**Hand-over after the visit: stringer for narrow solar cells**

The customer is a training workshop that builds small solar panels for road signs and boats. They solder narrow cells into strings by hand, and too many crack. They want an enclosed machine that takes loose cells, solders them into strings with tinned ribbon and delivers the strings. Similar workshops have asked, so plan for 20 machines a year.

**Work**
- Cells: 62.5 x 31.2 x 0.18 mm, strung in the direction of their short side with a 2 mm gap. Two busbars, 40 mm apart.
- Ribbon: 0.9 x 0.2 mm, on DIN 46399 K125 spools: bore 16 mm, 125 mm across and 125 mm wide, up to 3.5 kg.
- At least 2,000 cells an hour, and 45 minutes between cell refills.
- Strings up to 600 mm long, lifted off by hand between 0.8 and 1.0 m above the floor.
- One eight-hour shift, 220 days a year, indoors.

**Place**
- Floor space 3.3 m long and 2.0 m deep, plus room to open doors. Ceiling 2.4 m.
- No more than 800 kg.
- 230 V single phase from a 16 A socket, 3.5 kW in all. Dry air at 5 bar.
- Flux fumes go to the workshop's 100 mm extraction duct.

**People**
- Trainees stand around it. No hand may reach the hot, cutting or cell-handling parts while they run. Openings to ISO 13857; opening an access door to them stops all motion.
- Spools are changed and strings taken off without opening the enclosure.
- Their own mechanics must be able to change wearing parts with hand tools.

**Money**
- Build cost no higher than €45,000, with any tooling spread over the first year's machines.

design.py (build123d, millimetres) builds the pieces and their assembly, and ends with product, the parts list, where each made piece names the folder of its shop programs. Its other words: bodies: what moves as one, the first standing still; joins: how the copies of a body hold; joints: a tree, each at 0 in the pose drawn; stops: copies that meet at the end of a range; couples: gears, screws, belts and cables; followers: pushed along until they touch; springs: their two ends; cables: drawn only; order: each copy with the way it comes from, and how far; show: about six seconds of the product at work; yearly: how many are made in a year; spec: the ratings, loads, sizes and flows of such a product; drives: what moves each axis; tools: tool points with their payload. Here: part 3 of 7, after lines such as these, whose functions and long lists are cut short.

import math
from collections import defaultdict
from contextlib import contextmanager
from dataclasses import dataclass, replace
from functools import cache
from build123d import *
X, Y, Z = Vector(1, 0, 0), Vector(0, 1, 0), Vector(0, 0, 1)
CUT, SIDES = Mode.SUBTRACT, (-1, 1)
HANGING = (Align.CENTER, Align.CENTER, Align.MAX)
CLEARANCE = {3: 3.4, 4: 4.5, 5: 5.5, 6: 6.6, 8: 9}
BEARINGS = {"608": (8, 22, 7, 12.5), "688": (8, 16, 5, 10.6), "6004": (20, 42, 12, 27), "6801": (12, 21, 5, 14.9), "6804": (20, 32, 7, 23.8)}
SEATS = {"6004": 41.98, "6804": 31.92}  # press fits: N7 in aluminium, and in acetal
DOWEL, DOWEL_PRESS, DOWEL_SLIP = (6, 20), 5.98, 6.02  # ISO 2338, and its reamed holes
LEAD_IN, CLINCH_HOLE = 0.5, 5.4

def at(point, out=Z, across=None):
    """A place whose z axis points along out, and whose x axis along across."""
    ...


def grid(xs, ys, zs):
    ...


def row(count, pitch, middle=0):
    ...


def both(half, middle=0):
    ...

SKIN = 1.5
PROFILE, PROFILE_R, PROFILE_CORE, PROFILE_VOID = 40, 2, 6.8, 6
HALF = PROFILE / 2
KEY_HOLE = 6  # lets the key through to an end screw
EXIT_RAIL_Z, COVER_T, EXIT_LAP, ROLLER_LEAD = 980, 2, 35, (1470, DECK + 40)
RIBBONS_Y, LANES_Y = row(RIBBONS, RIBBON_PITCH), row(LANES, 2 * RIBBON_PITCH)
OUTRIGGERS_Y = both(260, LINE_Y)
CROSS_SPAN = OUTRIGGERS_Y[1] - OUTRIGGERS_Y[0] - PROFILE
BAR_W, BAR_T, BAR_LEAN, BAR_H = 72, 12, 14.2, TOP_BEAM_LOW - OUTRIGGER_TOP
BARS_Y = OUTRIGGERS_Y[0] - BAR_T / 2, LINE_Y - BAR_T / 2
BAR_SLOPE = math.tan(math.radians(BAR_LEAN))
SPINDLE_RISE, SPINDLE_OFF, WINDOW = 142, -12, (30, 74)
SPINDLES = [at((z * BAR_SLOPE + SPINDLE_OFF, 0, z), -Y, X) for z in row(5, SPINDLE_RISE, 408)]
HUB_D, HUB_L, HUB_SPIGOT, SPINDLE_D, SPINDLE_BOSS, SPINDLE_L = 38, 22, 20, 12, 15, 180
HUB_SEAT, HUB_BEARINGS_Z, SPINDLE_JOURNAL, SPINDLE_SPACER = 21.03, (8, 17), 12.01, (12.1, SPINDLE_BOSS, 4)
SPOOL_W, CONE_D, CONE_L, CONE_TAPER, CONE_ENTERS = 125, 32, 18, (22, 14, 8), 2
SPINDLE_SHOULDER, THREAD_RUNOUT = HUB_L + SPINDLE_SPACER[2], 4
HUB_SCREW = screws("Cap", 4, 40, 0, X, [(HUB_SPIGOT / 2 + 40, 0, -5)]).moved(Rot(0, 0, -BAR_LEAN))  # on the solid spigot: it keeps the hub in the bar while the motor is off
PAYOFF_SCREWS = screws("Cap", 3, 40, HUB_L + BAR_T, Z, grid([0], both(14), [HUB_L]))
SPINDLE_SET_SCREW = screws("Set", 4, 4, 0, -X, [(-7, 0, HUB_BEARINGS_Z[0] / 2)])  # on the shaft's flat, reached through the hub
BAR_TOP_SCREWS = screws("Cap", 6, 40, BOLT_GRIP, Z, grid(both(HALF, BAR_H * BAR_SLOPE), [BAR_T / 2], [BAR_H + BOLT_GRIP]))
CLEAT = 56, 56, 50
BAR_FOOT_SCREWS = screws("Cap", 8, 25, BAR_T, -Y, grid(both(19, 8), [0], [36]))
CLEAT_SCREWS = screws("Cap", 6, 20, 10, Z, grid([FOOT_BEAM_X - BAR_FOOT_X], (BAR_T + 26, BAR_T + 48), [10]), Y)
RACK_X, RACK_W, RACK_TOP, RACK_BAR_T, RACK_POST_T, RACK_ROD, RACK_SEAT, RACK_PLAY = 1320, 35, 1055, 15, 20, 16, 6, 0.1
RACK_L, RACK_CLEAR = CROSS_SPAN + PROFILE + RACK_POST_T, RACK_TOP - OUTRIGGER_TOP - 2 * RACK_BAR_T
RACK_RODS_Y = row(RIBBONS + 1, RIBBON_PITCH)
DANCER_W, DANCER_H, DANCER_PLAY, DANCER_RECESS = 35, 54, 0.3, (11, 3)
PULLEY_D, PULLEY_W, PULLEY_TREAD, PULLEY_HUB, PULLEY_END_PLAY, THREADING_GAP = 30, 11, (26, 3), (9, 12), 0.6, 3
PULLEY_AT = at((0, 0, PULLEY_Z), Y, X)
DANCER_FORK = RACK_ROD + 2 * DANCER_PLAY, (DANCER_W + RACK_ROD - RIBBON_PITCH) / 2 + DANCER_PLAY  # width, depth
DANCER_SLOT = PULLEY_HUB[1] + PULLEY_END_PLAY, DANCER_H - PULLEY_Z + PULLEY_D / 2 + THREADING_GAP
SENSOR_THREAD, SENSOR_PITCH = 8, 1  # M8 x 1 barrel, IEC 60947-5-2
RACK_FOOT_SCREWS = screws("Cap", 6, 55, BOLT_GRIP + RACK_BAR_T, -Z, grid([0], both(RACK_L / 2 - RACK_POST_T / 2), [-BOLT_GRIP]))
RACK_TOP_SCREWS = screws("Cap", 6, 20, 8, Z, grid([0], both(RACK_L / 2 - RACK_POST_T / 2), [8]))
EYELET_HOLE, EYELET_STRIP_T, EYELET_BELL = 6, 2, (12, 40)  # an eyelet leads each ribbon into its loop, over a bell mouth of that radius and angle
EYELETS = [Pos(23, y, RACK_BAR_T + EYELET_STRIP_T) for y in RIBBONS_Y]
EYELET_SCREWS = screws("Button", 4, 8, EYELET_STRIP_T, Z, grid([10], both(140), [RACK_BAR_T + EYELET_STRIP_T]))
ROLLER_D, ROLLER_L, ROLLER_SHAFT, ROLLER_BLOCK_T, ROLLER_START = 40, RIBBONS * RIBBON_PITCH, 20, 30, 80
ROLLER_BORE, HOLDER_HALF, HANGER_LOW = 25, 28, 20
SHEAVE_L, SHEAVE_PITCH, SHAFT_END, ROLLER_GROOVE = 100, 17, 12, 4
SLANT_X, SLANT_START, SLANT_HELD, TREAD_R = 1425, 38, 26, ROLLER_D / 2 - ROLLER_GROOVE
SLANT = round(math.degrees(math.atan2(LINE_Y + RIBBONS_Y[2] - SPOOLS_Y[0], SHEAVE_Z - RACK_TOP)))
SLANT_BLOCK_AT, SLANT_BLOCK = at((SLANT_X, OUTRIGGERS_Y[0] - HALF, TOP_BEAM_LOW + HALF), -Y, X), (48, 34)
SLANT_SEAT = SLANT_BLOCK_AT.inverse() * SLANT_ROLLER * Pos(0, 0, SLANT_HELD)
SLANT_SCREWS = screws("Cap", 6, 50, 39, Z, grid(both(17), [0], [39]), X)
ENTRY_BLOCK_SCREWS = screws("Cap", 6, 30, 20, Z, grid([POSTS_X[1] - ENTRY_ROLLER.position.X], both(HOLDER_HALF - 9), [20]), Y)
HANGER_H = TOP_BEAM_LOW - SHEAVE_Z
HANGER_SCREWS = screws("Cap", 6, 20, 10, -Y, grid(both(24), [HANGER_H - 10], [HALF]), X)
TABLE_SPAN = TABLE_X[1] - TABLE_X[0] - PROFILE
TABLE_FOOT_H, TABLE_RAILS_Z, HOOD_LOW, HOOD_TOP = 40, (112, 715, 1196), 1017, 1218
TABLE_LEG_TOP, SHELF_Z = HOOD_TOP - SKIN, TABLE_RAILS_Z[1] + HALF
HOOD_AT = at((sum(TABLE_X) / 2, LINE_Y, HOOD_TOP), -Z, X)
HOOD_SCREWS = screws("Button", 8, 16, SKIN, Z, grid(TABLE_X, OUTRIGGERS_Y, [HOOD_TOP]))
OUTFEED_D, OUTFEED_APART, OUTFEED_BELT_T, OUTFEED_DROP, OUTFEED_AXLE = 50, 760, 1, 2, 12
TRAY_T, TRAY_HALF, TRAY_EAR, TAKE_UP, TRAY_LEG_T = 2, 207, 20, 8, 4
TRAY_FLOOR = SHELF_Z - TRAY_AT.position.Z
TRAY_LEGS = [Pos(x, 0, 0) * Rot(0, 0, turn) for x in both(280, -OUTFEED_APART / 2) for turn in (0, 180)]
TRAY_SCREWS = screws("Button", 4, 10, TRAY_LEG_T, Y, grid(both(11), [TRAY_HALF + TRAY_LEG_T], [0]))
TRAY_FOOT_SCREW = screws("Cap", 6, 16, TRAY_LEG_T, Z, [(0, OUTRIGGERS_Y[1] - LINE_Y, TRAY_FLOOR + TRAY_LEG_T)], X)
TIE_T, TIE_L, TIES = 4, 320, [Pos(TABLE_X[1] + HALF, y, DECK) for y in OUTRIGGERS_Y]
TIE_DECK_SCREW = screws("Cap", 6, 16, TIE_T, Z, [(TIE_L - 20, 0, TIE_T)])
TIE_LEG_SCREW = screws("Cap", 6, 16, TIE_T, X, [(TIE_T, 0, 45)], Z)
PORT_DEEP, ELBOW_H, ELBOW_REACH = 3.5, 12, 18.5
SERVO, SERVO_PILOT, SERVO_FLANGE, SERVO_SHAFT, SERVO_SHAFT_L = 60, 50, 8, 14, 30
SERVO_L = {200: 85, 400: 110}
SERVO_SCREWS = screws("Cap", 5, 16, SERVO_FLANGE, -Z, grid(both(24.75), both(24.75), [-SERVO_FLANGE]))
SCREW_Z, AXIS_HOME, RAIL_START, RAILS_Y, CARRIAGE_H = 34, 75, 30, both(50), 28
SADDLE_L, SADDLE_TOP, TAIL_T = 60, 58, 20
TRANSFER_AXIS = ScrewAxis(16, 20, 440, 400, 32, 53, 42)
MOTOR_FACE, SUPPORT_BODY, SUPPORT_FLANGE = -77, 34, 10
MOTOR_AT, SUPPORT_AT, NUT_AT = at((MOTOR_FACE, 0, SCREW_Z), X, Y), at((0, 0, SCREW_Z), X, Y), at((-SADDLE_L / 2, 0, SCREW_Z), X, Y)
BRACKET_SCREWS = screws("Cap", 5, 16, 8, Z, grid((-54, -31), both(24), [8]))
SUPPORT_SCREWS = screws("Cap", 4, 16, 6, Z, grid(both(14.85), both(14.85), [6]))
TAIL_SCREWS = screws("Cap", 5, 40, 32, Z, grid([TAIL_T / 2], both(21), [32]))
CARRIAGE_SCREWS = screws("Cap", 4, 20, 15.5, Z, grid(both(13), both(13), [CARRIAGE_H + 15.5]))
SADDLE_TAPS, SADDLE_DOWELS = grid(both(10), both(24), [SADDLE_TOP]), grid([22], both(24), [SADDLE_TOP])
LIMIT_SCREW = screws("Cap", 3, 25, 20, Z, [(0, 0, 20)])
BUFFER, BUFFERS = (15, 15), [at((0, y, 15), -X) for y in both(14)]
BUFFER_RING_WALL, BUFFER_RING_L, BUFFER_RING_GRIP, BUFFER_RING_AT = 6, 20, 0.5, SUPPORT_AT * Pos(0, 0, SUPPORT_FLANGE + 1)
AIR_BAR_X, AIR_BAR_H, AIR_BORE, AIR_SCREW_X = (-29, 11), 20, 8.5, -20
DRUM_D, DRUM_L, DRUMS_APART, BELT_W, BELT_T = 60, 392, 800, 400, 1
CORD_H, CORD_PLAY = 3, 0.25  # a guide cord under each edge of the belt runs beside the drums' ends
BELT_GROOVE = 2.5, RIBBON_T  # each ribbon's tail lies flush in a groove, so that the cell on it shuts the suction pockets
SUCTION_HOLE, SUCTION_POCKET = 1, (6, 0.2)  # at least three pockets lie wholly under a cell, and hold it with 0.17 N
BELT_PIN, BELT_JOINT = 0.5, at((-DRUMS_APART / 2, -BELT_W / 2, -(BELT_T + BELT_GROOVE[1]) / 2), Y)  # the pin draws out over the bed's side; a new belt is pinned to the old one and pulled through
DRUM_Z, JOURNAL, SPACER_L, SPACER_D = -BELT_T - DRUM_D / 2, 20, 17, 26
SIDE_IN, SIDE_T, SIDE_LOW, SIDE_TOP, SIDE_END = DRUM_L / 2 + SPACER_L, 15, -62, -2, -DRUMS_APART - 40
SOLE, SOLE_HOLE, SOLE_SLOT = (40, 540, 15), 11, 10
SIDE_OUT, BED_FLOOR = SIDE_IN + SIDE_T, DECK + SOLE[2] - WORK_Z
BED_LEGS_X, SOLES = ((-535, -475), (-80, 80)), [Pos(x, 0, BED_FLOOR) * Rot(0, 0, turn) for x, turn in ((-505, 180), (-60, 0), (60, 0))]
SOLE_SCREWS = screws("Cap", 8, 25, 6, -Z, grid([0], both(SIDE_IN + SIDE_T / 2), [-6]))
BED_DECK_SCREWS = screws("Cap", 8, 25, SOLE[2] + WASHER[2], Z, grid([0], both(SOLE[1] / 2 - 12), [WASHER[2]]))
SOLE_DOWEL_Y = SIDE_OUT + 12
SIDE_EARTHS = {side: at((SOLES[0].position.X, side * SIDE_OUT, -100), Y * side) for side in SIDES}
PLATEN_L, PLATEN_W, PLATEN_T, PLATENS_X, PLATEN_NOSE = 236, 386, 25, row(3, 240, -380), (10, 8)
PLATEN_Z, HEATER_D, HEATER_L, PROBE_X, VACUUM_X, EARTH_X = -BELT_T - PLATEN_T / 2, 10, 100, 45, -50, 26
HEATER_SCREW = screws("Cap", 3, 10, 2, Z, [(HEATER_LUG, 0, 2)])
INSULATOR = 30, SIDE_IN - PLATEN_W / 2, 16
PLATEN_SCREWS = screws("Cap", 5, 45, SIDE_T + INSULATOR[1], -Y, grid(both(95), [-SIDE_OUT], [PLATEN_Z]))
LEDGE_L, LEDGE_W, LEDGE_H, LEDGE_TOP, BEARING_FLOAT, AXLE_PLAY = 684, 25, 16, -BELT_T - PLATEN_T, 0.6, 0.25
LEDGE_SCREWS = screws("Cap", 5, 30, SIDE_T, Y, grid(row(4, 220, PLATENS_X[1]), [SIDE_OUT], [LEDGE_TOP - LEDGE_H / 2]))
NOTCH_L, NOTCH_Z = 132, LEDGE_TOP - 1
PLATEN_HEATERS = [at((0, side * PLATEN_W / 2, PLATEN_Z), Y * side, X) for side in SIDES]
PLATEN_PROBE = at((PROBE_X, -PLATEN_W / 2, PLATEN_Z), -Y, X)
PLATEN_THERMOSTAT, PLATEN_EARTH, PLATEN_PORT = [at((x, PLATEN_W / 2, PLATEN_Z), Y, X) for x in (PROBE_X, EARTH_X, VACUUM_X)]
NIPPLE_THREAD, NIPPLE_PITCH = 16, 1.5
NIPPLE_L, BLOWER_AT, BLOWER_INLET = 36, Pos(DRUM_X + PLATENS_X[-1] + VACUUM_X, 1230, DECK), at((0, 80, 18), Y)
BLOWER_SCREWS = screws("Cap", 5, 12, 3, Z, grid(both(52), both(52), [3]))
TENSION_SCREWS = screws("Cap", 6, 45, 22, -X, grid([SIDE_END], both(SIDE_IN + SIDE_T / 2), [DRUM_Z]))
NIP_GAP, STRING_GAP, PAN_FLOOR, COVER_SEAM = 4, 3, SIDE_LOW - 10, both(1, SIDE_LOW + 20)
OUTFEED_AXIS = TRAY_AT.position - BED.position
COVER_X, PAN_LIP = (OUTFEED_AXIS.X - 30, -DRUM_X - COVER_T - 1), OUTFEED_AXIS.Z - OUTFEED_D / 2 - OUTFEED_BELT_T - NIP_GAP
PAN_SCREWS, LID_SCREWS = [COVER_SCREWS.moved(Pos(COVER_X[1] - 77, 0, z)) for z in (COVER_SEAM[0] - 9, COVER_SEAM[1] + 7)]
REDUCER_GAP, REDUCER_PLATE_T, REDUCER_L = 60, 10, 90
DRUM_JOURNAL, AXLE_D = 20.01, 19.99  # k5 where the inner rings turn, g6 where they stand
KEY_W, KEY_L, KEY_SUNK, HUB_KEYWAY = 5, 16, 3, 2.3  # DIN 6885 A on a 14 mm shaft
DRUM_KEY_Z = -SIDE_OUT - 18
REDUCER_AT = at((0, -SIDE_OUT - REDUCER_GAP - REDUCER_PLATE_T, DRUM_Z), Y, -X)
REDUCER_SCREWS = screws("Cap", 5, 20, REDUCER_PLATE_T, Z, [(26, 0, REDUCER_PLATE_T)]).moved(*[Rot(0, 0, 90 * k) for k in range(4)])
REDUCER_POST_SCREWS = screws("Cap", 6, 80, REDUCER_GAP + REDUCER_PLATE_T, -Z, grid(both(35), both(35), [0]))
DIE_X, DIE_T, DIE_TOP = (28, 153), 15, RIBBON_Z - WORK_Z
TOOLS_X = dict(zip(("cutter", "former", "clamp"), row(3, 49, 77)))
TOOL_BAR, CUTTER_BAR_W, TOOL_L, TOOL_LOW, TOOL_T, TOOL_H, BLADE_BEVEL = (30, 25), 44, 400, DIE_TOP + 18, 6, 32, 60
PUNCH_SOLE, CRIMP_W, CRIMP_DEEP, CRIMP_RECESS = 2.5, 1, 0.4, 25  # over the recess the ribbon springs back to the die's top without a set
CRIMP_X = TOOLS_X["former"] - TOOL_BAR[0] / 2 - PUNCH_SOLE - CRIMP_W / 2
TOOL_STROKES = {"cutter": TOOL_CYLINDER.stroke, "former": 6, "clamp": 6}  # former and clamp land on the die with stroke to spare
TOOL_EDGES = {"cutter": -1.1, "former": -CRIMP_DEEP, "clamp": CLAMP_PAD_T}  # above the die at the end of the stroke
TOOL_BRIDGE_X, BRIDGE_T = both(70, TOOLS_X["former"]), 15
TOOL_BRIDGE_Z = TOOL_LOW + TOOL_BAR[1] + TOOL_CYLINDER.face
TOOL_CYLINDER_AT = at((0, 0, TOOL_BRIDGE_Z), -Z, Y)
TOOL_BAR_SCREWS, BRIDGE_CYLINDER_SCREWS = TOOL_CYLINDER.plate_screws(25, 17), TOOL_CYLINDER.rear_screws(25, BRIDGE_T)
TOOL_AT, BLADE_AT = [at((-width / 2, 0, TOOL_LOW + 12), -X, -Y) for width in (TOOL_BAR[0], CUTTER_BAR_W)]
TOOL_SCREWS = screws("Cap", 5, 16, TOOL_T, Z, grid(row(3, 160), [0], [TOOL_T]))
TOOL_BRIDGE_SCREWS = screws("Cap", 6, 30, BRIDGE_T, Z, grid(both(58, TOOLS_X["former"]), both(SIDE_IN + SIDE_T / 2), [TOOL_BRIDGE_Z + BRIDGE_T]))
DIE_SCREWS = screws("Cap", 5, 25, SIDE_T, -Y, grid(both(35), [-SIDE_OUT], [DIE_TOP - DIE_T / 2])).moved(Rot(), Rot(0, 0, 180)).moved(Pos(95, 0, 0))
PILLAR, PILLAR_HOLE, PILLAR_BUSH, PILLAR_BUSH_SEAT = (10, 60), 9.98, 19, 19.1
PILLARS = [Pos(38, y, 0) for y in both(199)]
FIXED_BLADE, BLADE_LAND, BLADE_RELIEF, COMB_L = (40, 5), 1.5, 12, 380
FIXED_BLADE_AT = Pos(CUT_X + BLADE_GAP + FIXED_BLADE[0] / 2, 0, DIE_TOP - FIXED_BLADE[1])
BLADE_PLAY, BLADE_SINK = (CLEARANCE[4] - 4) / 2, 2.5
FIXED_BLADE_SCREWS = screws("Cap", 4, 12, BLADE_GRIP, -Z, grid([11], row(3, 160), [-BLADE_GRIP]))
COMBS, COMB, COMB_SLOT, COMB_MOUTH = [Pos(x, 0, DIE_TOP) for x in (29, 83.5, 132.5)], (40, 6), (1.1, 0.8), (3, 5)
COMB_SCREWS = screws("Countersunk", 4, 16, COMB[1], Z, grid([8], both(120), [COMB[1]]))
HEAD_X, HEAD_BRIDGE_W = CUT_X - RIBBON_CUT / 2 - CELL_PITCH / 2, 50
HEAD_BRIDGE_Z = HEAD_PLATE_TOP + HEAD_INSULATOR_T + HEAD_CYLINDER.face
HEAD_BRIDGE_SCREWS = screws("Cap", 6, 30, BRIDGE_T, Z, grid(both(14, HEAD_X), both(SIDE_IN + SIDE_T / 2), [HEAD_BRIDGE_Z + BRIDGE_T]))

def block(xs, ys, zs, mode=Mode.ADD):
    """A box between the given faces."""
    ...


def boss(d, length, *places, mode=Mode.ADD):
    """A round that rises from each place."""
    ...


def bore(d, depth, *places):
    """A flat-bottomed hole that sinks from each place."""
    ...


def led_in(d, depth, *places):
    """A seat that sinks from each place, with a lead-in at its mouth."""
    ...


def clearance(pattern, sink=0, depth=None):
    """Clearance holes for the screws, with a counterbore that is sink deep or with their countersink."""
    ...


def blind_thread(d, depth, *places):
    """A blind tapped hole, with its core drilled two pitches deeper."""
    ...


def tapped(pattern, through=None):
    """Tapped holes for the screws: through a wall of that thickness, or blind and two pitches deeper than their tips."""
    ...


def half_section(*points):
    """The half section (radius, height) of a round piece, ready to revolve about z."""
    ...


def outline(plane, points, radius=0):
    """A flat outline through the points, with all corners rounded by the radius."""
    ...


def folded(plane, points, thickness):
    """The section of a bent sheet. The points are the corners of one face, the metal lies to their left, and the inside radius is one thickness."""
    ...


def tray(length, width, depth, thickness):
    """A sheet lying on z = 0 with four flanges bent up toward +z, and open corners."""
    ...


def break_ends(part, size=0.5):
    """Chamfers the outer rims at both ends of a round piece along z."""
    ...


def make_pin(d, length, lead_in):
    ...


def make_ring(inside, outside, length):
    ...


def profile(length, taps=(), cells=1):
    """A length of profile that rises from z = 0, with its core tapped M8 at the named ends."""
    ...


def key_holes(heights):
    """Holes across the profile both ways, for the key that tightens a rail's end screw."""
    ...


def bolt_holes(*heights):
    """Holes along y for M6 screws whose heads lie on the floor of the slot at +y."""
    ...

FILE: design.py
@cache
def make_top_beam():
    length = CROSS_SPAN + 2 * PROFILE
    with BuildPart() as beam:
        profile(length, cells=2)
        for x in both(HALF):
            with Locations((x, 0, 0)):
                bolt_holes(*[y + BAR_T / 2 - OUTRIGGERS_Y[0] + HALF for y in BARS_Y])
        bore(KEY_HOLE, 2 * PROFILE, *[at((PROFILE, 0, z), X) for z in (HALF, length - HALF)])  # for the outriggers' end screws
    return beam.part


@cache
def make_end_cap(cells):  # its pegs have crush ribs
    with BuildPart() as cap:
        with BuildSketch():
            RectangleRounded(cells * PROFILE, PROFILE, PROFILE_R)
        extrude(amount=4)
        boss(PROFILE_CORE + 0.08, 8, *[Pos(x, 0, -8) for x in row(cells, PROFILE)])
    return cap.part

@cache
def make_inclined_bar():
    top = BAR_H * BAR_SLOPE
    with BuildPart() as bar:
        with BuildSketch(Plane.XZ):
            Polygon((-BAR_W / 2, 0), (BAR_W / 2, 0), (top + BAR_W / 2, BAR_H), (top - BAR_W / 2, BAR_H), align=None)
            with Locations(*[((p.position.Z + SPINDLE_RISE / 2) * BAR_SLOPE, p.position.Z + SPINDLE_RISE / 2) for p in SPINDLES]):
                RectangleRounded(*WINDOW, 8, rotation=-BAR_LEAN, mode=CUT)
            with Locations(*[(p.position.X, p.position.Z) for p in BAR_FOOT_SCREWS.places]):
                SlotOverall(26, CLEARANCE[8], rotation=90 - BAR_LEAN, mode=CUT)
        extrude(amount=-BAR_T)
        bore(HUB_SPIGOT, BAR_T, *SPINDLES)
        clearance(PAYOFF_SCREWS.moved(*SPINDLES))
        bore(4, HUB_SCREW.length + 1, *HUB_SCREW.moved(*SPINDLES).places)  # M4 for the screws that lock the hubs
        clearance(HUB_SCREW.moved(*SPINDLES), depth=HUB_SCREW.length - 14)
        tapped(BAR_TOP_SCREWS)
    return bar.part


@cache
def make_rear_inclined_bar():
    with BuildPart() as bar:
        add(make_inclined_bar())
        mirror(about=Plane.XZ.offset(-BAR_T / 2), mode=Mode.REPLACE)
    return bar.part


@cache
def make_bar_cleat():
    with BuildPart() as cleat:
        block(both(CLEAT[0] / 2, 8), (BAR_T, BAR_T + CLEAT[1]), (0, CLEAT[2]))
        block(both(CLEAT[0] / 2, 8), (BAR_T + 16, BAR_T + CLEAT[1]), (CLEAT_SCREWS.grip, CLEAT[2]), CUT)
        tapped(BAR_FOOT_SCREWS, 16)
        clearance(CLEAT_SCREWS)
    return cleat.part


@cache
def make_payoff_motor():
    with BuildPart() as motor:
        revolve(half_section((4.1, 2.5 - BAR_T), (HUB_SPIGOT / 2 - 0.05, 2.5 - BAR_T), (HUB_SPIGOT / 2 - 0.05, -BAR_T), (18, -BAR_T), (18, -46), (17.5, -47), (17.5, -101), (16, -103), (0, -103), (0, -22), (4.1, -22)), Axis.Z)
        tapped(PAYOFF_SCREWS, 7)
    return motor.part


@cache
def make_payoff_motor_shaft():
    with BuildPart() as shaft:
        boss(8, 29.9, Pos(0, 0, -21.9))
        block((-4, -3), both(4), (-7, 8), CUT)
    return shaft.part


@cache
def make_spool_spindle():
    steps = [(0, 0), (SPINDLE_BOSS, 0), (SPINDLE_BOSS, HUB_BEARINGS_Z[0]), (SPINDLE_JOURNAL, HUB_BEARINGS_Z[0]), (SPINDLE_JOURNAL, HUB_L), (SPINDLE_D, SPINDLE_SHOULDER), (SPINDLE_D, SPINDLE_L), (0, SPINDLE_L)]
    with BuildPart() as spindle:
        revolve(half_section(*[(d / 2, z) for d, z in steps]), Axis.Z)
        break_ends(spindle, 1)
        bore(8, 17, at((0, 0, 0), -Z))
        bore(4, SPINDLE_BOSS / 2, SPINDLE_SET_SCREW.places[0] * Pos(0, 0, 0.5))  # M4
    return spindle.part


@cache
def make_spool_cone():
    wide, narrow, taper = CONE_TAPER
    with BuildPart() as cone:
        revolve(half_section((0, 0), (CONE_D / 2, 0), (CONE_D / 2, CONE_L - taper), (wide / 2, CONE_L - taper), (narrow / 2, CONE_L), (0, CONE_L)), Axis.Z)
        bore(SPINDLE_D, CONE_L, Pos(0, 0, CONE_L))  # M12
        boss(SPINDLE_D + 0.5, THREAD_RUNOUT, Pos(), mode=CUT)
    return cone.part


@cache
def make_spindle_hub():
    hole, spigot = 4.5, HUB_SPIGOT / 2 - 0.01
    with BuildPart() as hub:
        revolve(half_section((hole, -9), (spigot, -9), (spigot, 0), (HUB_D / 2, 0), (HUB_D / 2, HUB_L), (hole, HUB_L)), Axis.Z)
        chamfer(hub.faces().sort_by(Axis.Z)[-1].outer_wire().edges(), 2)
        chamfer(hub.faces().sort_by(Axis.Z)[0].outer_wire().edges(), 0.5)
        led_in(HUB_SEAT, HUB_L - HUB_BEARINGS_Z[0], Pos(0, 0, HUB_L))
        bore(SPINDLE_BOSS + 1.5, HUB_L + 0.5, Pos(0, 0, HUB_L))
        boss(CLEARANCE[4], HUB_D / 2, *SPINDLE_SET_SCREW.places, mode=CUT)
        clearance(PAYOFF_SCREWS)
    return hub.part


@cache
def make_rack_foot_bar():
    with BuildPart() as bar:
        block(both(RACK_W / 2), both(RACK_L / 2), (0, RACK_BAR_T))
        led_in(RACK_ROD + RACK_PLAY, RACK_SEAT, *[Pos(0, y, RACK_BAR_T) for y in RACK_RODS_Y])
        bore(SENSOR_THREAD, RACK_BAR_T, *[Pos(0, y, RACK_BAR_T) for y in RIBBONS_Y])  # M8 x 1 for the loop sensors
        clearance(RACK_FOOT_SCREWS)
    return bar.part


@cache
def make_rack_top_bar():
    with BuildPart() as bar:
        block(both(RACK_W / 2), both(RACK_L / 2), (0, RACK_BAR_T))
        led_in(RACK_ROD + RACK_PLAY, RACK_SEAT, *[at((0, y, 0), -Z) for y in RACK_RODS_Y])
        clearance(RACK_TOP_SCREWS, RACK_BAR_T)
        tapped(EYELET_SCREWS)
    return bar.part


@cache
def make_rack_post():
    with BuildPart() as post:
        block(both(RACK_W / 2), both(RACK_POST_T / 2), (0, RACK_CLEAR))
        blind_thread(6, 15, Pos(0, 0, RACK_CLEAR), at((0, 0, 0), -Z))
    return post.part


@cache
def make_rack_rod():
    return make_pin(RACK_ROD, RACK_CLEAR + 2 * RACK_SEAT, 1)


@cache
def make_eyelet_strip():
    with BuildPart() as strip:
        block((2, 30), both(RIBBONS_Y[-1] + 10), (RACK_BAR_T, RACK_BAR_T + EYELET_STRIP_T))
        bore(EYELET_HOLE, EYELET_STRIP_T, *EYELETS)
        clearance(EYELET_SCREWS)
    return strip.part


@cache
def make_ribbon_eyelet():
    neck, (radius, angle) = EYELET_HOLE / 2 - 0.05, EYELET_BELL
    with BuildPart() as eyelet:
        with BuildSketch(Plane.XZ):
            with BuildLine():
                bell = CenterArc((1.5 + radius, -3), radius, 180, -angle)
                Polyline(bell @ 1, (6, (bell @ 1).Y), (6, 0), (neck, 0), (neck, -3), bell @ 0)
            make_face()
        revolve(axis=Axis.Z)
    return eyelet.part


@cache
def make_dancer():  # its forked ends slide on two rods, and the ribbon is threaded through its slot, under the pulley
    end = DANCER_W / 2
    with BuildPart() as dancer:
        block(both(end), both(end), (0, DANCER_H))
        for side in SIDES:
            block(both(DANCER_FORK[0] / 2), (side * (end - DANCER_FORK[1]), side * end), (0, DANCER_H), CUT)
        block(both(end), both(DANCER_SLOT[0] / 2), (DANCER_H - DANCER_SLOT[1], DANCER_H), CUT)
        bore(DOWEL_PRESS, DANCER_W, PULLEY_AT * Pos(0, 0, end))
        bore(*DANCER_RECESS, at((0, 0, 0), -Z))  # keeps it off the loop sensor's face
    return dancer.part


@cache
def make_dancer_pulley():
    tread, groove = PULLEY_TREAD
    side = [(PULLEY_HUB[0] / 2 + 0.05, PULLEY_W / 2), (PULLEY_D / 2, PULLEY_W / 2), (PULLEY_D / 2, PULLEY_W / 2 - 1), (tread / 2, groove / 2)]
    with BuildPart() as pulley:
        revolve(half_section(*side, *[(r, -z) for r, z in reversed(side)]), Axis.Z)
    return pulley.part


@cache
def make_dancer_pulley_hub():
    d, length = PULLEY_HUB
    with BuildPart() as hub:
        Cylinder(d / 2, length)
        Cylinder(DOWEL[0] / 2, length, mode=CUT)
        break_ends(hub, 0.3)
    return hub.part


@cache
def make_loop_sensor():
    with BuildPart() as sensor:
        boss(SENSOR_THREAD, 30, Pos(0, 0, -30))
        bore(5, 0.5, Pos())
    return sensor.part


def grooved_roller(length, grooves, mouth, floor):
    """A roller along z with a bearing seat in each end. Its grooves count from its middle."""
    rim = [(ROLLER_D / 2 - drop, length / 2 + z + along / 2) for z in grooves for along, drop in ((-mouth, 0), (-floor, ROLLER_GROOVE), (floor, ROLLER_GROOVE), (mouth, 0))]
    revolve(half_section((ROLLER_BORE / 2, 0), (ROLLER_D / 2, 0), *rim, (ROLLER_D / 2, length), (ROLLER_BORE / 2, length)), Axis.Z)
    led_in(SEATS["6804"], BEARINGS["6804"][2], Pos(0, 0, length), at((0, 0, 0), -Z))


@cache
def make_guide_roller():
    with BuildPart() as roller:
        grooved_roller(ROLLER_L, RIBBONS_Y, 24, 4)
    return roller.part


@cache
def make_ribbon_sheave():
    with BuildPart() as sheave:
        grooved_roller(SHEAVE_L, row(len(SPINDLES), SHEAVE_PITCH), 16, 2)
    return sheave.part


@cache
def make_roller_shaft():
    return make_pin(AXLE_D, ROLLER_START + ROLLER_L + SHAFT_END, 1)


@cache
def make_sheave_shaft(start):
    return make_pin(AXLE_D, start + SHEAVE_L + SHAFT_END, 1)


@cache
def make_shaft_collar():
    with BuildPart() as collar:
        revolve(half_section((ROLLER_SHAFT / 2, 0), (11.5, 0), (11.5, 1), (17, 1), (17, 10), (ROLLER_SHAFT / 2, 10)), Axis.Z)
        block((0, 17), both(0.5), (0, 10), CUT)
    return collar.part


@cache
def make_entry_roller_block():
    with BuildPart() as holder:
        block((-36, 18), both(HOLDER_HALF), (0, ROLLER_BLOCK_T))
        led_in(ROLLER_SHAFT, ROLLER_BLOCK_T, Pos(0, 0, ROLLER_BLOCK_T))
        clearance(ENTRY_BLOCK_SCREWS, ROLLER_BLOCK_T)
        bore(6, HOLDER_HALF, at((0, -HOLDER_HALF, ROLLER_BLOCK_T / 2), -Y))  # M6
    return holder.part


@cache
def make_roller_hanger():
    with BuildPart() as hanger:
        block(both(32), (HANGER_H - 10, HANGER_H), (0, ROLLER_BLOCK_T))
        block(both(17), (-HANGER_LOW, HANGER_H), (0, ROLLER_BLOCK_T))
        led_in(ROLLER_SHAFT, ROLLER_BLOCK_T, Pos(0, 0, ROLLER_BLOCK_T))
        clearance(HANGER_SCREWS)
        bore(6, HANGER_LOW, at((0, -HANGER_LOW, ROLLER_BLOCK_T / 2), -Y))  # M6
    return hanger.part


@cache
def make_slant_block():
    width, height = SLANT_BLOCK
    low, high = [(SLANT_SEAT * Pos(0, y, 0)).position for y in both(height / 2)]
    slope, top = math.tan(math.radians(SLANT)), SLANT_SCREWS.grip
    corners = [(low.Y + low.Z * slope, 0), (12, 0), (12, top), (high.Y + (top - high.Z) / slope, top), (low.Y, low.Z)]
    with BuildPart() as holder:
        extrude(outline(Plane.YZ, corners), amount=width / 2, both=True)
        led_in(ROLLER_SHAFT, 2 * ROLLER_BLOCK_T, SLANT_SEAT)
        clearance(SLANT_SCREWS)
        bore(6, height / 2, SLANT_SEAT * at((0, -height / 2, ROLLER_BLOCK_T / 2 - SLANT_HELD), -Y))  # M6
    return holder.part


# ---------------------------------------------------------------- Outfeed table


@cache
def make_table_leg():
    with BuildPart() as leg:
        profile(TABLE_LEG_TOP - TABLE_FOOT_H, ["top", "foot"])
        key_holes([z - TABLE_FOOT_H for z in TABLE_RAILS_Z])
    return leg.part


@cache
def make_table_rail():
    with BuildPart() as bar:
        profile(TABLE_SPAN, ["top", "foot"])
    return bar.part


@cache
def make_table_foot():
    with BuildPart() as foot:
        revolve(half_section((0, 0), (25, 0), (25, 3), (8, 14), (4, 16), (4, 55.4), (3.4, 56), (0, 56)), Axis.Z)
    return foot.part


@cache
def make_table_hood():
    with BuildPart() as hood:
        tray(TABLE_SPAN + 2 * PROFILE + 8, CROSS_SPAN + 2 * PROFILE + 8, HOOD_TOP - HOOD_LOW, SKIN)
        clearance(HOOD_SCREWS.seen_from(HOOD_AT))
    return hood.part


@cache
def make_string_tray():
    top, middle = OUTFEED_D / 2, -OUTFEED_APART / 2
    with BuildPart() as shelf:
        channel = folded(Plane.YZ.offset(middle), [(TRAY_HALF, -TRAY_EAR), (TRAY_HALF, top), (-TRAY_HALF, top), (-TRAY_HALF, -TRAY_EAR)], TRAY_T)
        extrude(channel, amount=(OUTFEED_APART - OUTFEED_D) / 2, both=True)
        with BuildSketch(*[Plane.XZ.offset(side * (TRAY_HALF - TRAY_T / 2)) for side in SIDES]):  # forks for the rollers' axles
            with Locations((middle, 0)):
                SlotCenterToCenter(OUTFEED_APART, 2 * TRAY_EAR)
            with Locations((TRAY_EAR, 0), (TAKE_UP - OUTFEED_APART - TRAY_EAR, 0)):
                SlotCenterToCenter(2 * TRAY_EAR, OUTFEED_AXLE + 0.2, mode=CUT)
        extrude(amount=TRAY_T / 2, both=True)
        bore(CLINCH_HOLE, TRAY_LEG_T + TRAY_T, *TRAY_SCREWS.moved(*TRAY_LEGS).places)
    return shelf.part


@cache
def make_tray_leg():
    with BuildPart() as leg:
        extrude(folded(Plane.YZ, [(TRAY_HALF, 12), (TRAY_HALF, TRAY_FLOOR), (CROSS_SPAN / 2 + PROFILE - 4, TRAY_FLOOR)], TRAY_LEG_T), amount=HALF, both=True)
        clearance(TRAY_SCREWS)
        clearance(TRAY_FOOT_SCREW)
    return leg.part


@cache
def make_outfeed_axle():
    with BuildPart() as axle:
        Cylinder(OUTFEED_AXLE / 2, 2 * TRAY_HALF + 16)
        break_ends(axle)
        Cylinder(9, 2 * (TRAY_HALF - TRAY_T))
    return axle.part


@cache
def make_outfeed_shell():
    with BuildPart() as shell:
        Cylinder(OUTFEED_D / 2, BELT_W + 4)
        Cylinder(9.05, BELT_W + 4, mode=CUT)
    return shell.part


def belt_loop(apart, z, inside, outside, ys, width, mode=Mode.ADD):
    """A band at each y, between two diameters, round two drums at that height: one lies at x = 0, the other toward -x."""
    with BuildSketch(*[Plane.XZ.offset(-y) for y in ys]) as loop:
        with Locations((-apart / 2, z)):
            SlotCenterToCenter(apart, outside)
            SlotCenterToCenter(apart, inside, mode=CUT)
    extrude(loop.sketch, amount=width / 2, both=True, mode=mode)


@cache
def make_outfeed_belt():
    with BuildPart() as belt:
        belt_loop(OUTFEED_APART, 0, OUTFEED_D, OUTFEED_D + 2 * OUTFEED_BELT_T, [0], BELT_W)
    return belt.part


@cache
def make_table_tie():
    with BuildPart() as tie:
        extrude(folded(Plane.XZ, [(0, 60), (0, 0), (TIE_L, 0)], TIE_T), amount=HALF - 2, both=True)
        clearance(TIE_DECK_SCREW)
        clearance(TIE_LEG_SCREW)
    return tie.part


# ---------------------------------------------------------------- Cylinders, fittings and motors


@cache
def make_guided_body(size):
    with BuildPart() as body:
        with BuildSketch():
            RectangleRounded(size.width, size.thick, 2)
        extrude(amount=size.length)
        bore(size.rod + 0.1, size.length, *[Pos(x, 0, size.length) for x in both(size.rods_apart / 2)])
        bore(size.bore / 2 + 0.1, size.length - 4, Pos(0, 0, size.length))
        for x, z in ((-5, 4), (5, size.length - 24)):  # reed switches
            block(both(2, x), (size.thick / 2, size.thick / 2 + 2), (z, z + 20))
        bore(5, PORT_DEEP, *size.ports)
        tapped(size.rear_screws(0, 0) if size.bore == 25 else size.side_screws(0, 0), 2 * size.tap)
    return body.part


@cache
def make_guided_rods(size):
    with BuildPart() as rods:
        block(both(size.width / 2 - 1), both(size.thick / 2 - 2), (size.face - size.plate, size.face))
        boss(size.rod, size.face - 2, *[Pos(x, 0, 1) for x in both(size.rods_apart / 2)])
        boss(size.bore / 2, size.face - 5, Pos(0, 0, 4))
        tapped(size.plate_screws(0, 0), size.plate)
    return rods.part


@cache
def make_air_elbow():
    with BuildPart() as elbow:
        boss(5, 3.2, Pos(0, 0, -3.2))
        with BuildSketch():
            RegularPolygon(4, 6, major_radius=False)
        extrude(amount=4)
        block(both(4.5), both(4.5), (4, ELBOW_H + 4.5))
        boss(8.5, ELBOW_REACH, at((0, 0, ELBOW_H), X))
        bore(4, ELBOW_REACH + 1, at((ELBOW_REACH, 0, ELBOW_H), X))
        bore(2.5, ELBOW_H + 3.2, Pos(0, 0, ELBOW_H))
    return elbow.part


@cache
def make_speed_controller():
    with BuildPart() as controller:
        add(make_air_elbow())
        boss(5, 8, Pos(0, 0, ELBOW_H + 4.5))  # the needle's knob
    return controller.part


@cache
def make_servo(watts):
    length = SERVO_L[watts]
    with BuildPart() as motor:
        with BuildSketch():
            RectangleRounded(SERVO, SERVO, 3)
        extrude(amount=-SERVO_FLANGE)
        with BuildSketch() as stator:
            Rectangle(SERVO, SERVO)
            chamfer(stator.vertices(), 18)
        extrude(amount=22 - length)
        boss(54, 22, Pos(0, 0, -length))  # encoder cap
        boss(SERVO_PILOT - 0.03, 3, Pos())
        for z in (-36, 11 - length):  # sockets for power and encoder
            block(both(8), (24, SERVO / 2 + 10), both(8, z))
        boss(SERVO_SHAFT + 0.2, 14, Pos(0, 0, -11), mode=CUT)
        boss(30, length - 36, Pos(0, 0, 25 - length), mode=CUT)
        clearance(SERVO_SCREWS)
    return motor.part


@cache
def make_servo_rotor(watts):
    with BuildPart() as rotor:
        boss(SERVO_SHAFT, SERVO_SHAFT_L + 12, Pos(0, 0, -12))
        boss(29.6, SERVO_L[watts] - 36.2, Pos(0, 0, 25.1 - SERVO_L[watts]))
    return rotor.part


@cache
def make_coupling(d, length, driven):
    with BuildPart() as coupling:
        boss(d - 4, length, Pos())
        boss(d, 11, Pos(), Pos(0, 0, length - 11))
        boss(SERVO_SHAFT, length / 2, Pos(), mode=CUT)
        boss(driven, length, Pos(), mode=CUT)
        for z in (0, length - 11):  # the clamps' slits
            block((0, d / 2), both(0.5), (z, z + 11), CUT)
    return coupling.part


# ---------------------------------------------------------------- Screw axes


@cache
def make_motor_bracket():
    with BuildPart() as bracket:
        block((MOTOR_FACE, 0), both(32), (0, SCREW_Z + 32))
        block((MOTOR_FACE + 12, -20), both(32), (BRACKET_SCREWS.grip, SCREW_Z + 32), CUT)
        led_in(SERVO_PILOT, 12, at(MOTOR_AT.position, -X))
        led_in(SUPPORT_BODY, 20, SUPPORT_AT)
        tapped(SERVO_SCREWS.moved(MOTOR_AT), 12)
        tapped(SUPPORT_SCREWS.moved(SUPPORT_AT))
        clearance(BRACKET_SCREWS)
    return bracket.part


@cache
def make_tail_block():
    with BuildPart() as tail:
        block((0, TAIL_T), both(30), (0, 50))
        led_in(BEARINGS["608"][1], 10, at((0, 0, SCREW_Z), -X))
        bore(16, TAIL_T, at((0, 0, SCREW_Z), -X))
        blind_thread(4, 8, *BUFFERS)
        clearance(TAIL_SCREWS, 18)
    return tail.part


@cache
def make_saddle(axis):
    with BuildPart() as saddle:
        block(both(SADDLE_L / 2), both(RAILS_Y[1] + 20), (CARRIAGE_H, SADDLE_TOP))
        block(both(SADDLE_L / 2), both(28), (8, CARRIAGE_H))
        boss(axis.nut + 0.2, SADDLE_L, NUT_AT, mode=CUT)
        tapped(axis.nut_screws.moved(NUT_AT))
        clearance(CARRIAGE_SCREWS.moved(*[Pos(0, y, 0) for y in RAILS_Y]), SADDLE_TOP - CARRIAGE_H)
        blind_thread(6, 12, *map(Pos, SADDLE_TAPS))
        if axis == TRANSFER_AXIS:
            bore(DOWEL_PRESS, 13, *map(Pos, SADDLE_DOWELS))
    return saddle.part


@cache
def make_screw_support():
    with BuildPart() as support:
        with BuildSketch() as flange:
            Rectangle(42, 42)
            chamfer(flange.vertices(), 3)
        extrude(amount=SUPPORT_FLANGE)
        boss(SUPPORT_BODY - 0.02, 17, Pos(0, 0, -17))
        bore(16.1, SUPPORT_FLANGE + 17, Pos(0, 0, SUPPORT_FLANGE))
        clearance(SUPPORT_SCREWS, 4)
    return support.part


@cache
def make_screw_support_sleeve():
    with BuildPart() as sleeve:
        boss(16, SUPPORT_FLANGE + 17.1, Pos(0, 0, -17.1))
        boss(19, 5.9, Pos(0, 0, -23))
        bore(10, SUPPORT_FLANGE + 23, Pos(0, 0, SUPPORT_FLANGE))
    return sleeve.part


@cache
def make_ball_screw(axis):
    r, end = axis.screw / 2, axis.tail + 1
    with BuildPart() as spindle:
        revolve(half_section((0, -41), (4, -41), (4, -26), (5, -26), (5, SUPPORT_FLANGE), (r, SUPPORT_FLANGE), (r, end - 2), (5.5, end - 1), (5.5, end), (4, end), (4, end + 10), (0, end + 10)), Axis.Z)
    return spindle.part


@cache
def make_ball_nut(axis):
    with BuildPart() as nut:
        with BuildSketch():
            Circle(axis.nut_flange / 2)
            Rectangle(axis.nut_flange, axis.nut + 6, mode=Mode.INTERSECT)
        extrude(amount=-10)
        boss(axis.nut, 35, Pos())
        boss(axis.screw + 0.1, 45, Pos(0, 0, -10), mode=CUT)
        clearance(axis.nut_screws)
    return nut.part


def rail_bar(length, play=0):
    """The size 15 rail's section along x, grown by the play."""
    w, waist = 7.5 + play, 5.5 + play
    half = [(w, 0), (w, 6.8), (waist, 8.7), (waist, 10.2), (w, 12), (w, 15 + play)]
    extrude(outline(Plane.YZ, [*half, *[(-y, z) for y, z in reversed(half)]]), amount=length / 2, both=True, mode=CUT if play else Mode.ADD)


@cache
def make_guide_rail(axis):
    with BuildPart() as guide:
        rail_bar(axis.rail)
        clearance(axis.rail_screws, 6)
    return guide.part


@cache
def make_rail_carriage():
    with BuildPart() as carriage:
        block(both(19.7), both(17), (4.3, CARRIAGE_H))
        block(both(30.7), both(16.5), (4.3, CARRIAGE_H - 1.2))  # end caps with wipers
        rail_bar(62, 0.1)
        tapped(CARRIAGE_SCREWS, 5)
    return carriage.part


@cache
def make_limit_sensor():
    with BuildPart() as sensor:
        block(both(10), both(6), (0, LIMIT_SCREW.grip))
        clearance(LIMIT_SCREW)
    return sensor.part


@cache
def make_end_buffer():
    d, length = BUFFER
    with BuildPart() as buffer:
        revolve(half_section((0, -6), (2, -6), (2, 0), (d / 2, 0), (d / 2 - 1, length), (0, length)), Axis.Z)
    return buffer.part


@cache
def make_buffer_ring(axis):
    return make_ring(axis.screw - BUFFER_RING_GRIP, axis.screw + 2 * BUFFER_RING_WALL, BUFFER_RING_L)


def air_bar(length, ports, feeds):
    """The bar along y, with M10 plugs in its ends, M5 ports below and M5 feeds above."""
    block(AIR_BAR_X, both(length / 2), (0, AIR_BAR_H))
    ends = [at((0, side * length / 2, AIR_BAR_H / 2), Y * side) for side in SIDES]
    bore(AIR_BORE, length, ends[0])
    bore(10, 12, *ends)
    bore(5, AIR_BAR_H / 2, *feeds, *[at((0, y, 0), -Z) for y in ports])


# ---------------------------------------------------------------- Bed: but for its drive


def bed_side(side):
    """A side plate with its legs, its notches and the upright of both bridges: side -1 is the front one."""
    (a, b), (c, d), f, (g, h) = *BED_LEGS_X, TOOL_BRIDGE_X[1], both(HEAD_BRIDGE_W / 2, HEAD_X)
    notches = [(x + end * NOTCH_L / 2, z) for x in reversed(PLATENS_X) for end, z in ((1, SIDE_TOP), (1, NOTCH_Z), (-1, NOTCH_Z), (-1, SIDE_TOP))]
    corners = [(SIDE_END, SIDE_LOW), (a, SIDE_LOW), (a, BED_FLOOR), (b, BED_FLOOR), (b, SIDE_LOW), (c, SIDE_LOW), (c, BED_FLOOR), (d, BED_FLOOR), (d, SIDE_LOW - 30), (f, SIDE_LOW),
               (f, TOOL_BRIDGE_Z), (h, TOOL_BRIDGE_Z), (h, HEAD_BRIDGE_Z), (g, HEAD_BRIDGE_Z), (g, SIDE_TOP), *notches, (SIDE_END, SIDE_TOP)]
    middle = Plane.XZ.offset(-side * (SIDE_IN + SIDE_T / 2))
    extrude(outline(middle, corners, 2), amount=SIDE_T / 2, both=True)
    with BuildSketch(middle) as openings:
        with Locations((TOOLS_X["former"], 50)):
            RectangleRounded(110, 64, 10)
        with Locations((-DRUMS_APART, DRUM_Z)):
            SlotOverall(36, JOURNAL + 0.4)
    extrude(openings.sketch, amount=SIDE_T / 2, both=True, mode=CUT)
    bore(34, SIDE_T, at((0, side * SIDE_OUT, DRUM_Z), Y * side))
    bore(6, SIDE_T, SIDE_EARTHS[side])  # M6
    clearance(DIE_SCREWS)
    clearance(TENSION_SCREWS, depth=30)
    for pattern in (SOLE_SCREWS.moved(*SOLES), TOOL_BRIDGE_SCREWS, HEAD_BRIDGE_SCREWS, PAN_SCREWS, LID_SCREWS):
        tapped(pattern)


@cache
def make_bed_front_side():
    with BuildPart() as plate:
        bed_side(-1)
        led_in(SEATS["6004"], BEARINGS["6004"][2], at((0, -SIDE_IN, DRUM_Z), Y))
        clearance(PLATEN_SCREWS.moved(*[Pos(x, 0, 0) for x in PLATENS_X]))
        tapped(REDUCER_POST_SCREWS.moved(REDUCER_AT), SIDE_T)
    return plate.part

@cache
def make_bed_rear_side():
    with BuildPart() as plate:
        bed_side(1)
        led_in(BEARINGS["6004"][1], BEARINGS["6004"][2] + BEARING_FLOAT, at((0, SIDE_IN, DRUM_Z), -Y))
        clearance(LEDGE_SCREWS)
    return plate.part


def heated_plate():
    block(both(PLATEN_L / 2), both(PLATEN_W / 2), (LEDGE_TOP, -BELT_T))
    blind_thread(6, 10, PLATEN_PROBE, PLATEN_THERMOSTAT, PLATEN_EARTH)
    bore(HEATER_D, HEATER_L, *PLATEN_HEATERS)
    tapped(HEATER_SCREW.moved(*PLATEN_HEATERS))
    tapped(PLATEN_SCREWS)


@cache
def make_platen():
    top = Plane.XY.offset(-BELT_T)
    with BuildPart() as platen:
        heated_plate()
        block((PLATEN_L / 2 - PLATEN_NOSE[0], PLATEN_L / 2), both(PLATEN_W / 2), (LEDGE_TOP, -BELT_T - PLATEN_NOSE[1]), CUT)  # clear of the drum
        with BuildSketch(top):  # vacuum channels under the belt's rows of holes
            with Locations(*[(0, y) for y in LANES_Y]):
                SlotOverall(PLATEN_L - 16, 6)
        extrude(amount=-4, mode=CUT)
        with BuildSketch(top):
            with Locations((VACUUM_X, 0)):
                SlotCenterToCenter(2 * LANES_Y[-1] + 20, 12, rotation=90)
        extrude(amount=-10, mode=CUT)
        with BuildSketch(top):  # the well into which the port opens
            with Locations((VACUUM_X, LANES_Y[-1])):
                SlotCenterToCenter(20, 16, rotation=90)
        extrude(amount=-20, mode=CUT)
        bore(NIPPLE_THREAD, 12, PLATEN_PORT)  # M16 x 1.5
        bore(NIPPLE_THREAD - NIPPLE_PITCH, 24, PLATEN_PORT)
    return platen.part


@cache
def make_cooling_platen():
    with BuildPart() as platen:
        heated_plate()
    return platen.part


@cache
def make_insulating_strip():
    with BuildPart() as insulator:
        Box(*INSULATOR)
        bore(CLEARANCE[5], INSULATOR[1], at((0, INSULATOR[1] / 2, 0), Y))
    return insulator.part


@cache
def make_platen_ledge():
    with BuildPart() as ledge:
        block(both(LEDGE_L / 2, PLATENS_X[1]), (SIDE_IN - LEDGE_W, SIDE_IN), (LEDGE_TOP - LEDGE_H, LEDGE_TOP))
        tapped(LEDGE_SCREWS, LEDGE_W)
    return ledge.part


@cache
def make_cartridge_heater(length=HEATER_L, fixing=HEATER_SCREW):
    with BuildPart() as heater:
        boss(HEATER_D - 0.04, length, Pos(0, 0, -length))
        block((-6, 15), both(6), (0, fixing.grip))
        boss(7, 4, Pos())
        clearance(fixing)
    return heater.part


@cache
def make_probe(d, height):
    with BuildPart() as probe:
        boss(6, 8, Pos(0, 0, -8))
        with BuildSketch():
            RegularPolygon(d / 2, 6, major_radius=False)
        extrude(amount=4)
        boss(d - 3, height, Pos())
    return probe.part


@cache
def make_vacuum_nipple():
    with BuildPart() as nipple:
        revolve(half_section((0, -10), (8, -10), (8, 0), (9, 0), (9, 16), (7.5, 16), (7.5, NIPPLE_L), (0, NIPPLE_L)), Axis.Z)
        with BuildSketch(Plane.XY.offset(8)):
            RegularPolygon(9.5, 6, major_radius=False)
        extrude(amount=8)
        bore(12, NIPPLE_L + 10, Pos(0, 0, NIPPLE_L))
    return nipple.part


@cache
def make_blower():
    with BuildPart() as blower:
        with BuildSketch():
            RectangleRounded(120, 120, 8)
        extrude(amount=BLOWER_SCREWS.grip)
        boss(116, 60, Pos())
        boss(96, 96, Pos())
        boss(22, 30, BLOWER_INLET * Pos(0, 0, -30))
        boss(30, 90, at((-25, 0, 42), -Y))  # outlet with its silencer
        bore(16, 20, BLOWER_INLET, at((-25, -90, 42), -Y))
        clearance(BLOWER_SCREWS)
    return blower.part


@cache
def make_bed_sole():
    with BuildPart() as sole:
        Box(*SOLE, align=HANGING)
        clearance(SOLE_SCREWS, SOLE[2])
        bore(SOLE_HOLE, BED_DECK_SCREWS.grip, *BED_DECK_SCREWS.places)
        bore(DOWEL_SLIP, SOLE[2], Pos(0, SOLE_DOWEL_Y, 0))
        with BuildSketch():
            with Locations((0, -SOLE_DOWEL_Y)):
                SlotOverall(SOLE_SLOT, DOWEL_SLIP)
        extrude(amount=-SOLE[2], mode=CUT)
    return sole.part


def key_seat(z):
    """The floor of a keyway on the +y side of a 14 mm shaft along z."""
    return at((0, SERVO_SHAFT / 2 - KEY_SUNK, z), Y, Z)


def key_shape(seat, mode=Mode.ADD):
    with BuildSketch(Plane(seat)) as key:
        SlotOverall(KEY_L, KEY_W)
    extrude(key.sketch, amount=KEY_W, mode=mode)


@cache
def make_drive_drum():
    steps = [(SERVO_SHAFT, -SIDE_OUT - 30), (DRUM_JOURNAL, -SIDE_OUT), (SPACER_D, -SIDE_IN), (DRUM_D, -DRUM_L / 2), (SPACER_D, DRUM_L / 2), (DRUM_JOURNAL, SIDE_IN), (0, SIDE_OUT)]
    with BuildPart() as drum:
        for (d, start), (_, end) in zip(steps, steps[1:]):
            boss(d, end - start, Pos(0, 0, start))
        break_ends(drum)
        key_shape(key_seat(DRUM_KEY_Z), CUT)
    return drum.part


@cache
def make_drum_key():
    with BuildPart() as key:
        key_shape(Pos())
    return key.part


@cache
def make_drum_coupling():
    with BuildPart() as coupling:
        add(make_coupling(34, 45, SERVO_SHAFT))
        block(both(KEY_W / 2), (0, SERVO_SHAFT / 2 + HUB_KEYWAY), (0, 45), CUT)
    return coupling.part


@cache
def make_idler_drum():
    with BuildPart() as drum:
        boss(DRUM_D, DRUM_L, Pos(0, 0, -DRUM_L / 2))
        boss(35, DRUM_L, Pos(0, 0, -DRUM_L / 2), mode=CUT)
        led_in(SEATS["6004"], BEARINGS["6004"][2], Pos(0, 0, DRUM_L / 2), at((0, 0, -DRUM_L / 2), -Z))
    return drum.part


@cache
def make_idler_axle():
    with BuildPart() as axle:
        Cylinder(AXLE_D / 2, 2 * SIDE_OUT)
        break_ends(axle, 1)
        bore(6, JOURNAL, *[at((-JOURNAL / 2, 0, place.position.Y), -X) for place in TENSION_SCREWS.places])  # M6
    return axle.part


@cache
def make_axle_spacer():
    with BuildPart() as spacer:
        boss(SPACER_D, SPACER_L - AXLE_PLAY, Pos())
        boss(JOURNAL + 0.2, SPACER_L, Pos(), mode=CUT)
    return spacer.part


@cache
def make_belt():
    outside, cord = DRUM_D + 2 * BELT_T, (BELT_W - DRUM_L) / 2 - CORD_PLAY
    holes = [Pos(spot) for spot in grid(row(20, 40, -DRUMS_APART / 2), LANES_Y, [0])]
    with BuildPart() as belt:
        belt_loop(DRUMS_APART, DRUM_Z, DRUM_D, outside, [0], BELT_W)
        belt_loop(DRUMS_APART, DRUM_Z, DRUM_D - 2 * CORD_H, DRUM_D, both((BELT_W - cord) / 2), cord)
        belt_loop(DRUMS_APART, DRUM_Z, outside - 2 * BELT_GROOVE[1], outside + 1, RIBBONS_Y, BELT_GROOVE[0], CUT)
        bore(SUCTION_HOLE, outside, *holes)
        bore(*SUCTION_POCKET, *holes, *[hole * at((0, 0, -outside), -Z) for hole in holes])
        boss(BELT_PIN, BELT_W, BELT_JOINT, mode=CUT)
    return belt.part


def tail_channel(web, rim):
    """A channel that fits over the bed's sides: the heights of its web's inner face and of its flanges' rims."""
    way = math.copysign(SIDE_OUT, web - rim)
    start = COVER_X[0] + 2 * COVER_T
    extrude(folded(Plane.YZ.offset(start), [(-way, rim), (-way, web), (way, web), (way, rim)], COVER_T), amount=COVER_X[1] - start, dir=X)


@cache
def make_tail_pan():
    with BuildPart() as pan:
        tail_channel(PAN_FLOOR, COVER_SEAM[0])
        lip = folded(Plane.XZ, [(COVER_X[1], PAN_FLOOR), (COVER_X[0] + COVER_T, PAN_FLOOR), (COVER_X[0] + COVER_T, PAN_LIP)], COVER_T)
        extrude(lip, amount=SIDE_OUT - COVER_T, both=True)
        clearance(PAN_SCREWS)
    return pan.part


@cache
def make_tail_lid():
    inner, outer = TRAY_HALF + 2, SIDE_OUT - COVER_T
    with BuildPart() as lid:
        tail_channel(STRING_GAP, COVER_SEAM[1])
        for y in both((inner + outer) / 2):  # tabs shut the gaps beside the string tray, and bear on the pan's lip
            tab = folded(Plane.XZ.offset(y), [(COVER_X[0], PAN_FLOOR + COVER_T), (COVER_X[0], STRING_GAP), (COVER_X[1], STRING_GAP)], COVER_T)
            extrude(tab, amount=(outer - inner) / 2, both=True)
        heads = (Pos(PLATENS_X[0], 0, 0) * PLATEN_SCREWS.places[0]).position, LEDGE_SCREWS.places[0].position
        for x, y, z in (*heads, OUTFEED_AXIS + Y * SIDE_OUT):  # notches for two screw heads and the motor roller's lead
            block(both(6, x), both(COVER_T, y), (COVER_SEAM[1], z + 6), CUT)
        clearance(LID_SCREWS)
    return lid.part


@cache
def make_reducer_plate():
    with BuildPart() as plate:
        with BuildSketch():
            RectangleRounded(86, 86, 4)
            Circle(20, mode=CUT)
        extrude(amount=REDUCER_PLATE_T)
        clearance(REDUCER_SCREWS)
        clearance(REDUCER_POST_SCREWS)
    return plate.part


@cache
def make_reducer_post():
    with BuildPart() as post:
        boss(12, REDUCER_GAP, Pos())
        boss(6.4, REDUCER_GAP, Pos(), mode=CUT)
    return post.part


@cache
def make_reducer_case():
    with BuildPart() as case:
        boss(SERVO, REDUCER_L, Pos(0, 0, -REDUCER_L))
        block(both(SERVO / 2), both(SERVO / 2), (-REDUCER_L, 12 - REDUCER_L))
        boss(39.97, 3, Pos())
        bore(SERVO_SHAFT + 0.2, 20, Pos(0, 0, 3))
        boss(30.2, REDUCER_L - 15, Pos(0, 0, -REDUCER_L), mode=CUT)
        boss(SERVO_PILOT, 4, Pos(0, 0, -REDUCER_L), mode=CUT)
        tapped(REDUCER_SCREWS, 12)
        tapped(SERVO_SCREWS.moved(Pos(0, 0, -REDUCER_L)), 10)
    return case.part


@cache
def make_reducer_input():
    with BuildPart() as hub:
        boss(30, 40, Pos(0, 0, 5 - REDUCER_L))
        boss(SERVO_SHAFT, SERVO_SHAFT_L, Pos(0, 0, 2 - REDUCER_L), mode=CUT)
        block((0, 15), both(0.5), (5 - REDUCER_L, 45 - REDUCER_L), CUT)
    return hub.part


@cache
def make_reducer_output():
    with BuildPart() as shaft:
        boss(30, REDUCER_L - 60.6, Pos(0, 0, 45.5 - REDUCER_L))
        boss(SERVO_SHAFT, 55, Pos(0, 0, -20))
        key_shape(key_seat(26))
    return shaft.part


# ---------------------------------------------------------------- Ribbon tools and solder head


@cache
def make_die_plate():
    with BuildPart() as die:
        block(DIE_X, both(SIDE_IN), (DIE_TOP - DIE_T, DIE_TOP))
        block((DIE_X[0], FIXED_BLADE_AT.position.X + FIXED_BLADE[0] / 2 + BLADE_PLAY), both(SIDE_IN), (DIE_TOP - FIXED_BLADE[1], DIE_TOP), CUT)
        block((CRIMP_X - CRIMP_W / 2, CRIMP_X + CRIMP_RECESS), both(SIDE_IN), (DIE_TOP - CRIMP_DEEP, DIE_TOP), CUT)
        clearance(FIXED_BLADE_SCREWS.moved(FIXED_BLADE_AT), BLADE_SINK)
        tapped(COMB_SCREWS.moved(*COMBS), DIE_T)
        tapped(DIE_SCREWS)
        bore(PILLAR_HOLE, DIE_T, *[pillar * Pos(0, 0, DIE_TOP) for pillar in PILLARS])
    return die.part


@cache
def make_fixed_blade():
    edge, under = -FIXED_BLADE[0] / 2, FIXED_BLADE[1] - BLADE_LAND
    with BuildPart() as blade:
        block(both(edge), both(COMB_L / 2), (0, FIXED_BLADE[1]))
        relief = outline(Plane.XZ, [(edge, 0), (edge + under / math.tan(math.radians(BLADE_RELIEF)), 0), (edge, under)])  # clear of the belt
        extrude(relief, amount=COMB_L / 2, both=True, mode=CUT)
        tapped(FIXED_BLADE_SCREWS, FIXED_BLADE[1])
        clearance(COMB_SCREWS.moved(COMBS[0]).seen_from(FIXED_BLADE_AT), depth=COMB_SCREWS.length)
    return blade.part


@cache
def make_guide_comb():
    end = COMB[0] / 2
    wall = [(-end, COMB_SLOT[0] / 2), (end - COMB_MOUTH[1], COMB_SLOT[0] / 2), (end, COMB_MOUTH[0] / 2)]
    with BuildPart() as comb:
        block(both(end), both(COMB_L / 2), (0, COMB[1]))
        with BuildSketch():
            with Locations(*[(0, y) for y in RIBBONS_Y]):
                Polygon(*[(x, -y) for x, y in wall], *reversed(wall), align=None)
        extrude(amount=COMB_SLOT[1], mode=CUT)
        clearance(COMB_SCREWS)
    return comb.part


@cache
def make_guide_pillar():
    with BuildPart() as pillar:
        boss(*PILLAR, Pos(0, 0, DIE_TOP - DIE_T))
        break_ends(pillar)
    return pillar.part


@cache
def make_guide_bush():
    with BuildPart() as bush:
        boss(PILLAR_BUSH, TOOL_BAR[1], Pos(0, 0, TOOL_LOW))
        break_ends(bush)
        boss(PILLAR[0], TOOL_BAR[1], Pos(0, 0, TOOL_LOW), mode=CUT)
    return bush.part


@cache
def make_tool_bridge():
    with BuildPart() as bridge:
        block(TOOL_BRIDGE_X, both(SIDE_OUT), (TOOL_BRIDGE_Z, TOOL_BRIDGE_Z + BRIDGE_T))
        clearance(BRIDGE_CYLINDER_SCREWS.moved(*[Pos(x, 0, 0) * TOOL_CYLINDER_AT for x in TOOLS_X.values()]))
        clearance(TOOL_BRIDGE_SCREWS)
    return bridge.part


def tool_bar(width, length, tool):
    block(both(width / 2), both(length / 2), (TOOL_LOW, TOOL_LOW + TOOL_BAR[1]))
    clearance(TOOL_BAR_SCREWS.moved(TOOL_CYLINDER_AT), TOOL_BAR[1])
    tapped(TOOL_SCREWS.moved(tool))


@cache
def make_tool_bar():
    with BuildPart() as bar:
        tool_bar(TOOL_BAR[0], TOOL_L, TOOL_AT)
    return bar.part


@cache
def make_cutter_bar():
    with BuildPart() as bar:
        tool_bar(CUTTER_BAR_W, 2 * SIDE_IN - 3, BLADE_AT)
        led_in(PILLAR_BUSH_SEAT, TOOL_BAR[1], *[pillar * at((-TOOLS_X["cutter"], 0, TOOL_LOW), -Z) for pillar in PILLARS])
    return bar.part


def tool_strip(tool):
    """A strip that is screwed to a tool bar's side, with its working edge toward -y. Gives that edge's y."""
    edge = DIE_TOP + TOOL_EDGES[tool] + TOOL_STROKES[tool] - TOOL_AT.position.Z
    block(both(TOOL_L / 2), (edge, edge + TOOL_H), (0, TOOL_T))
    clearance(TOOL_SCREWS)
    return edge
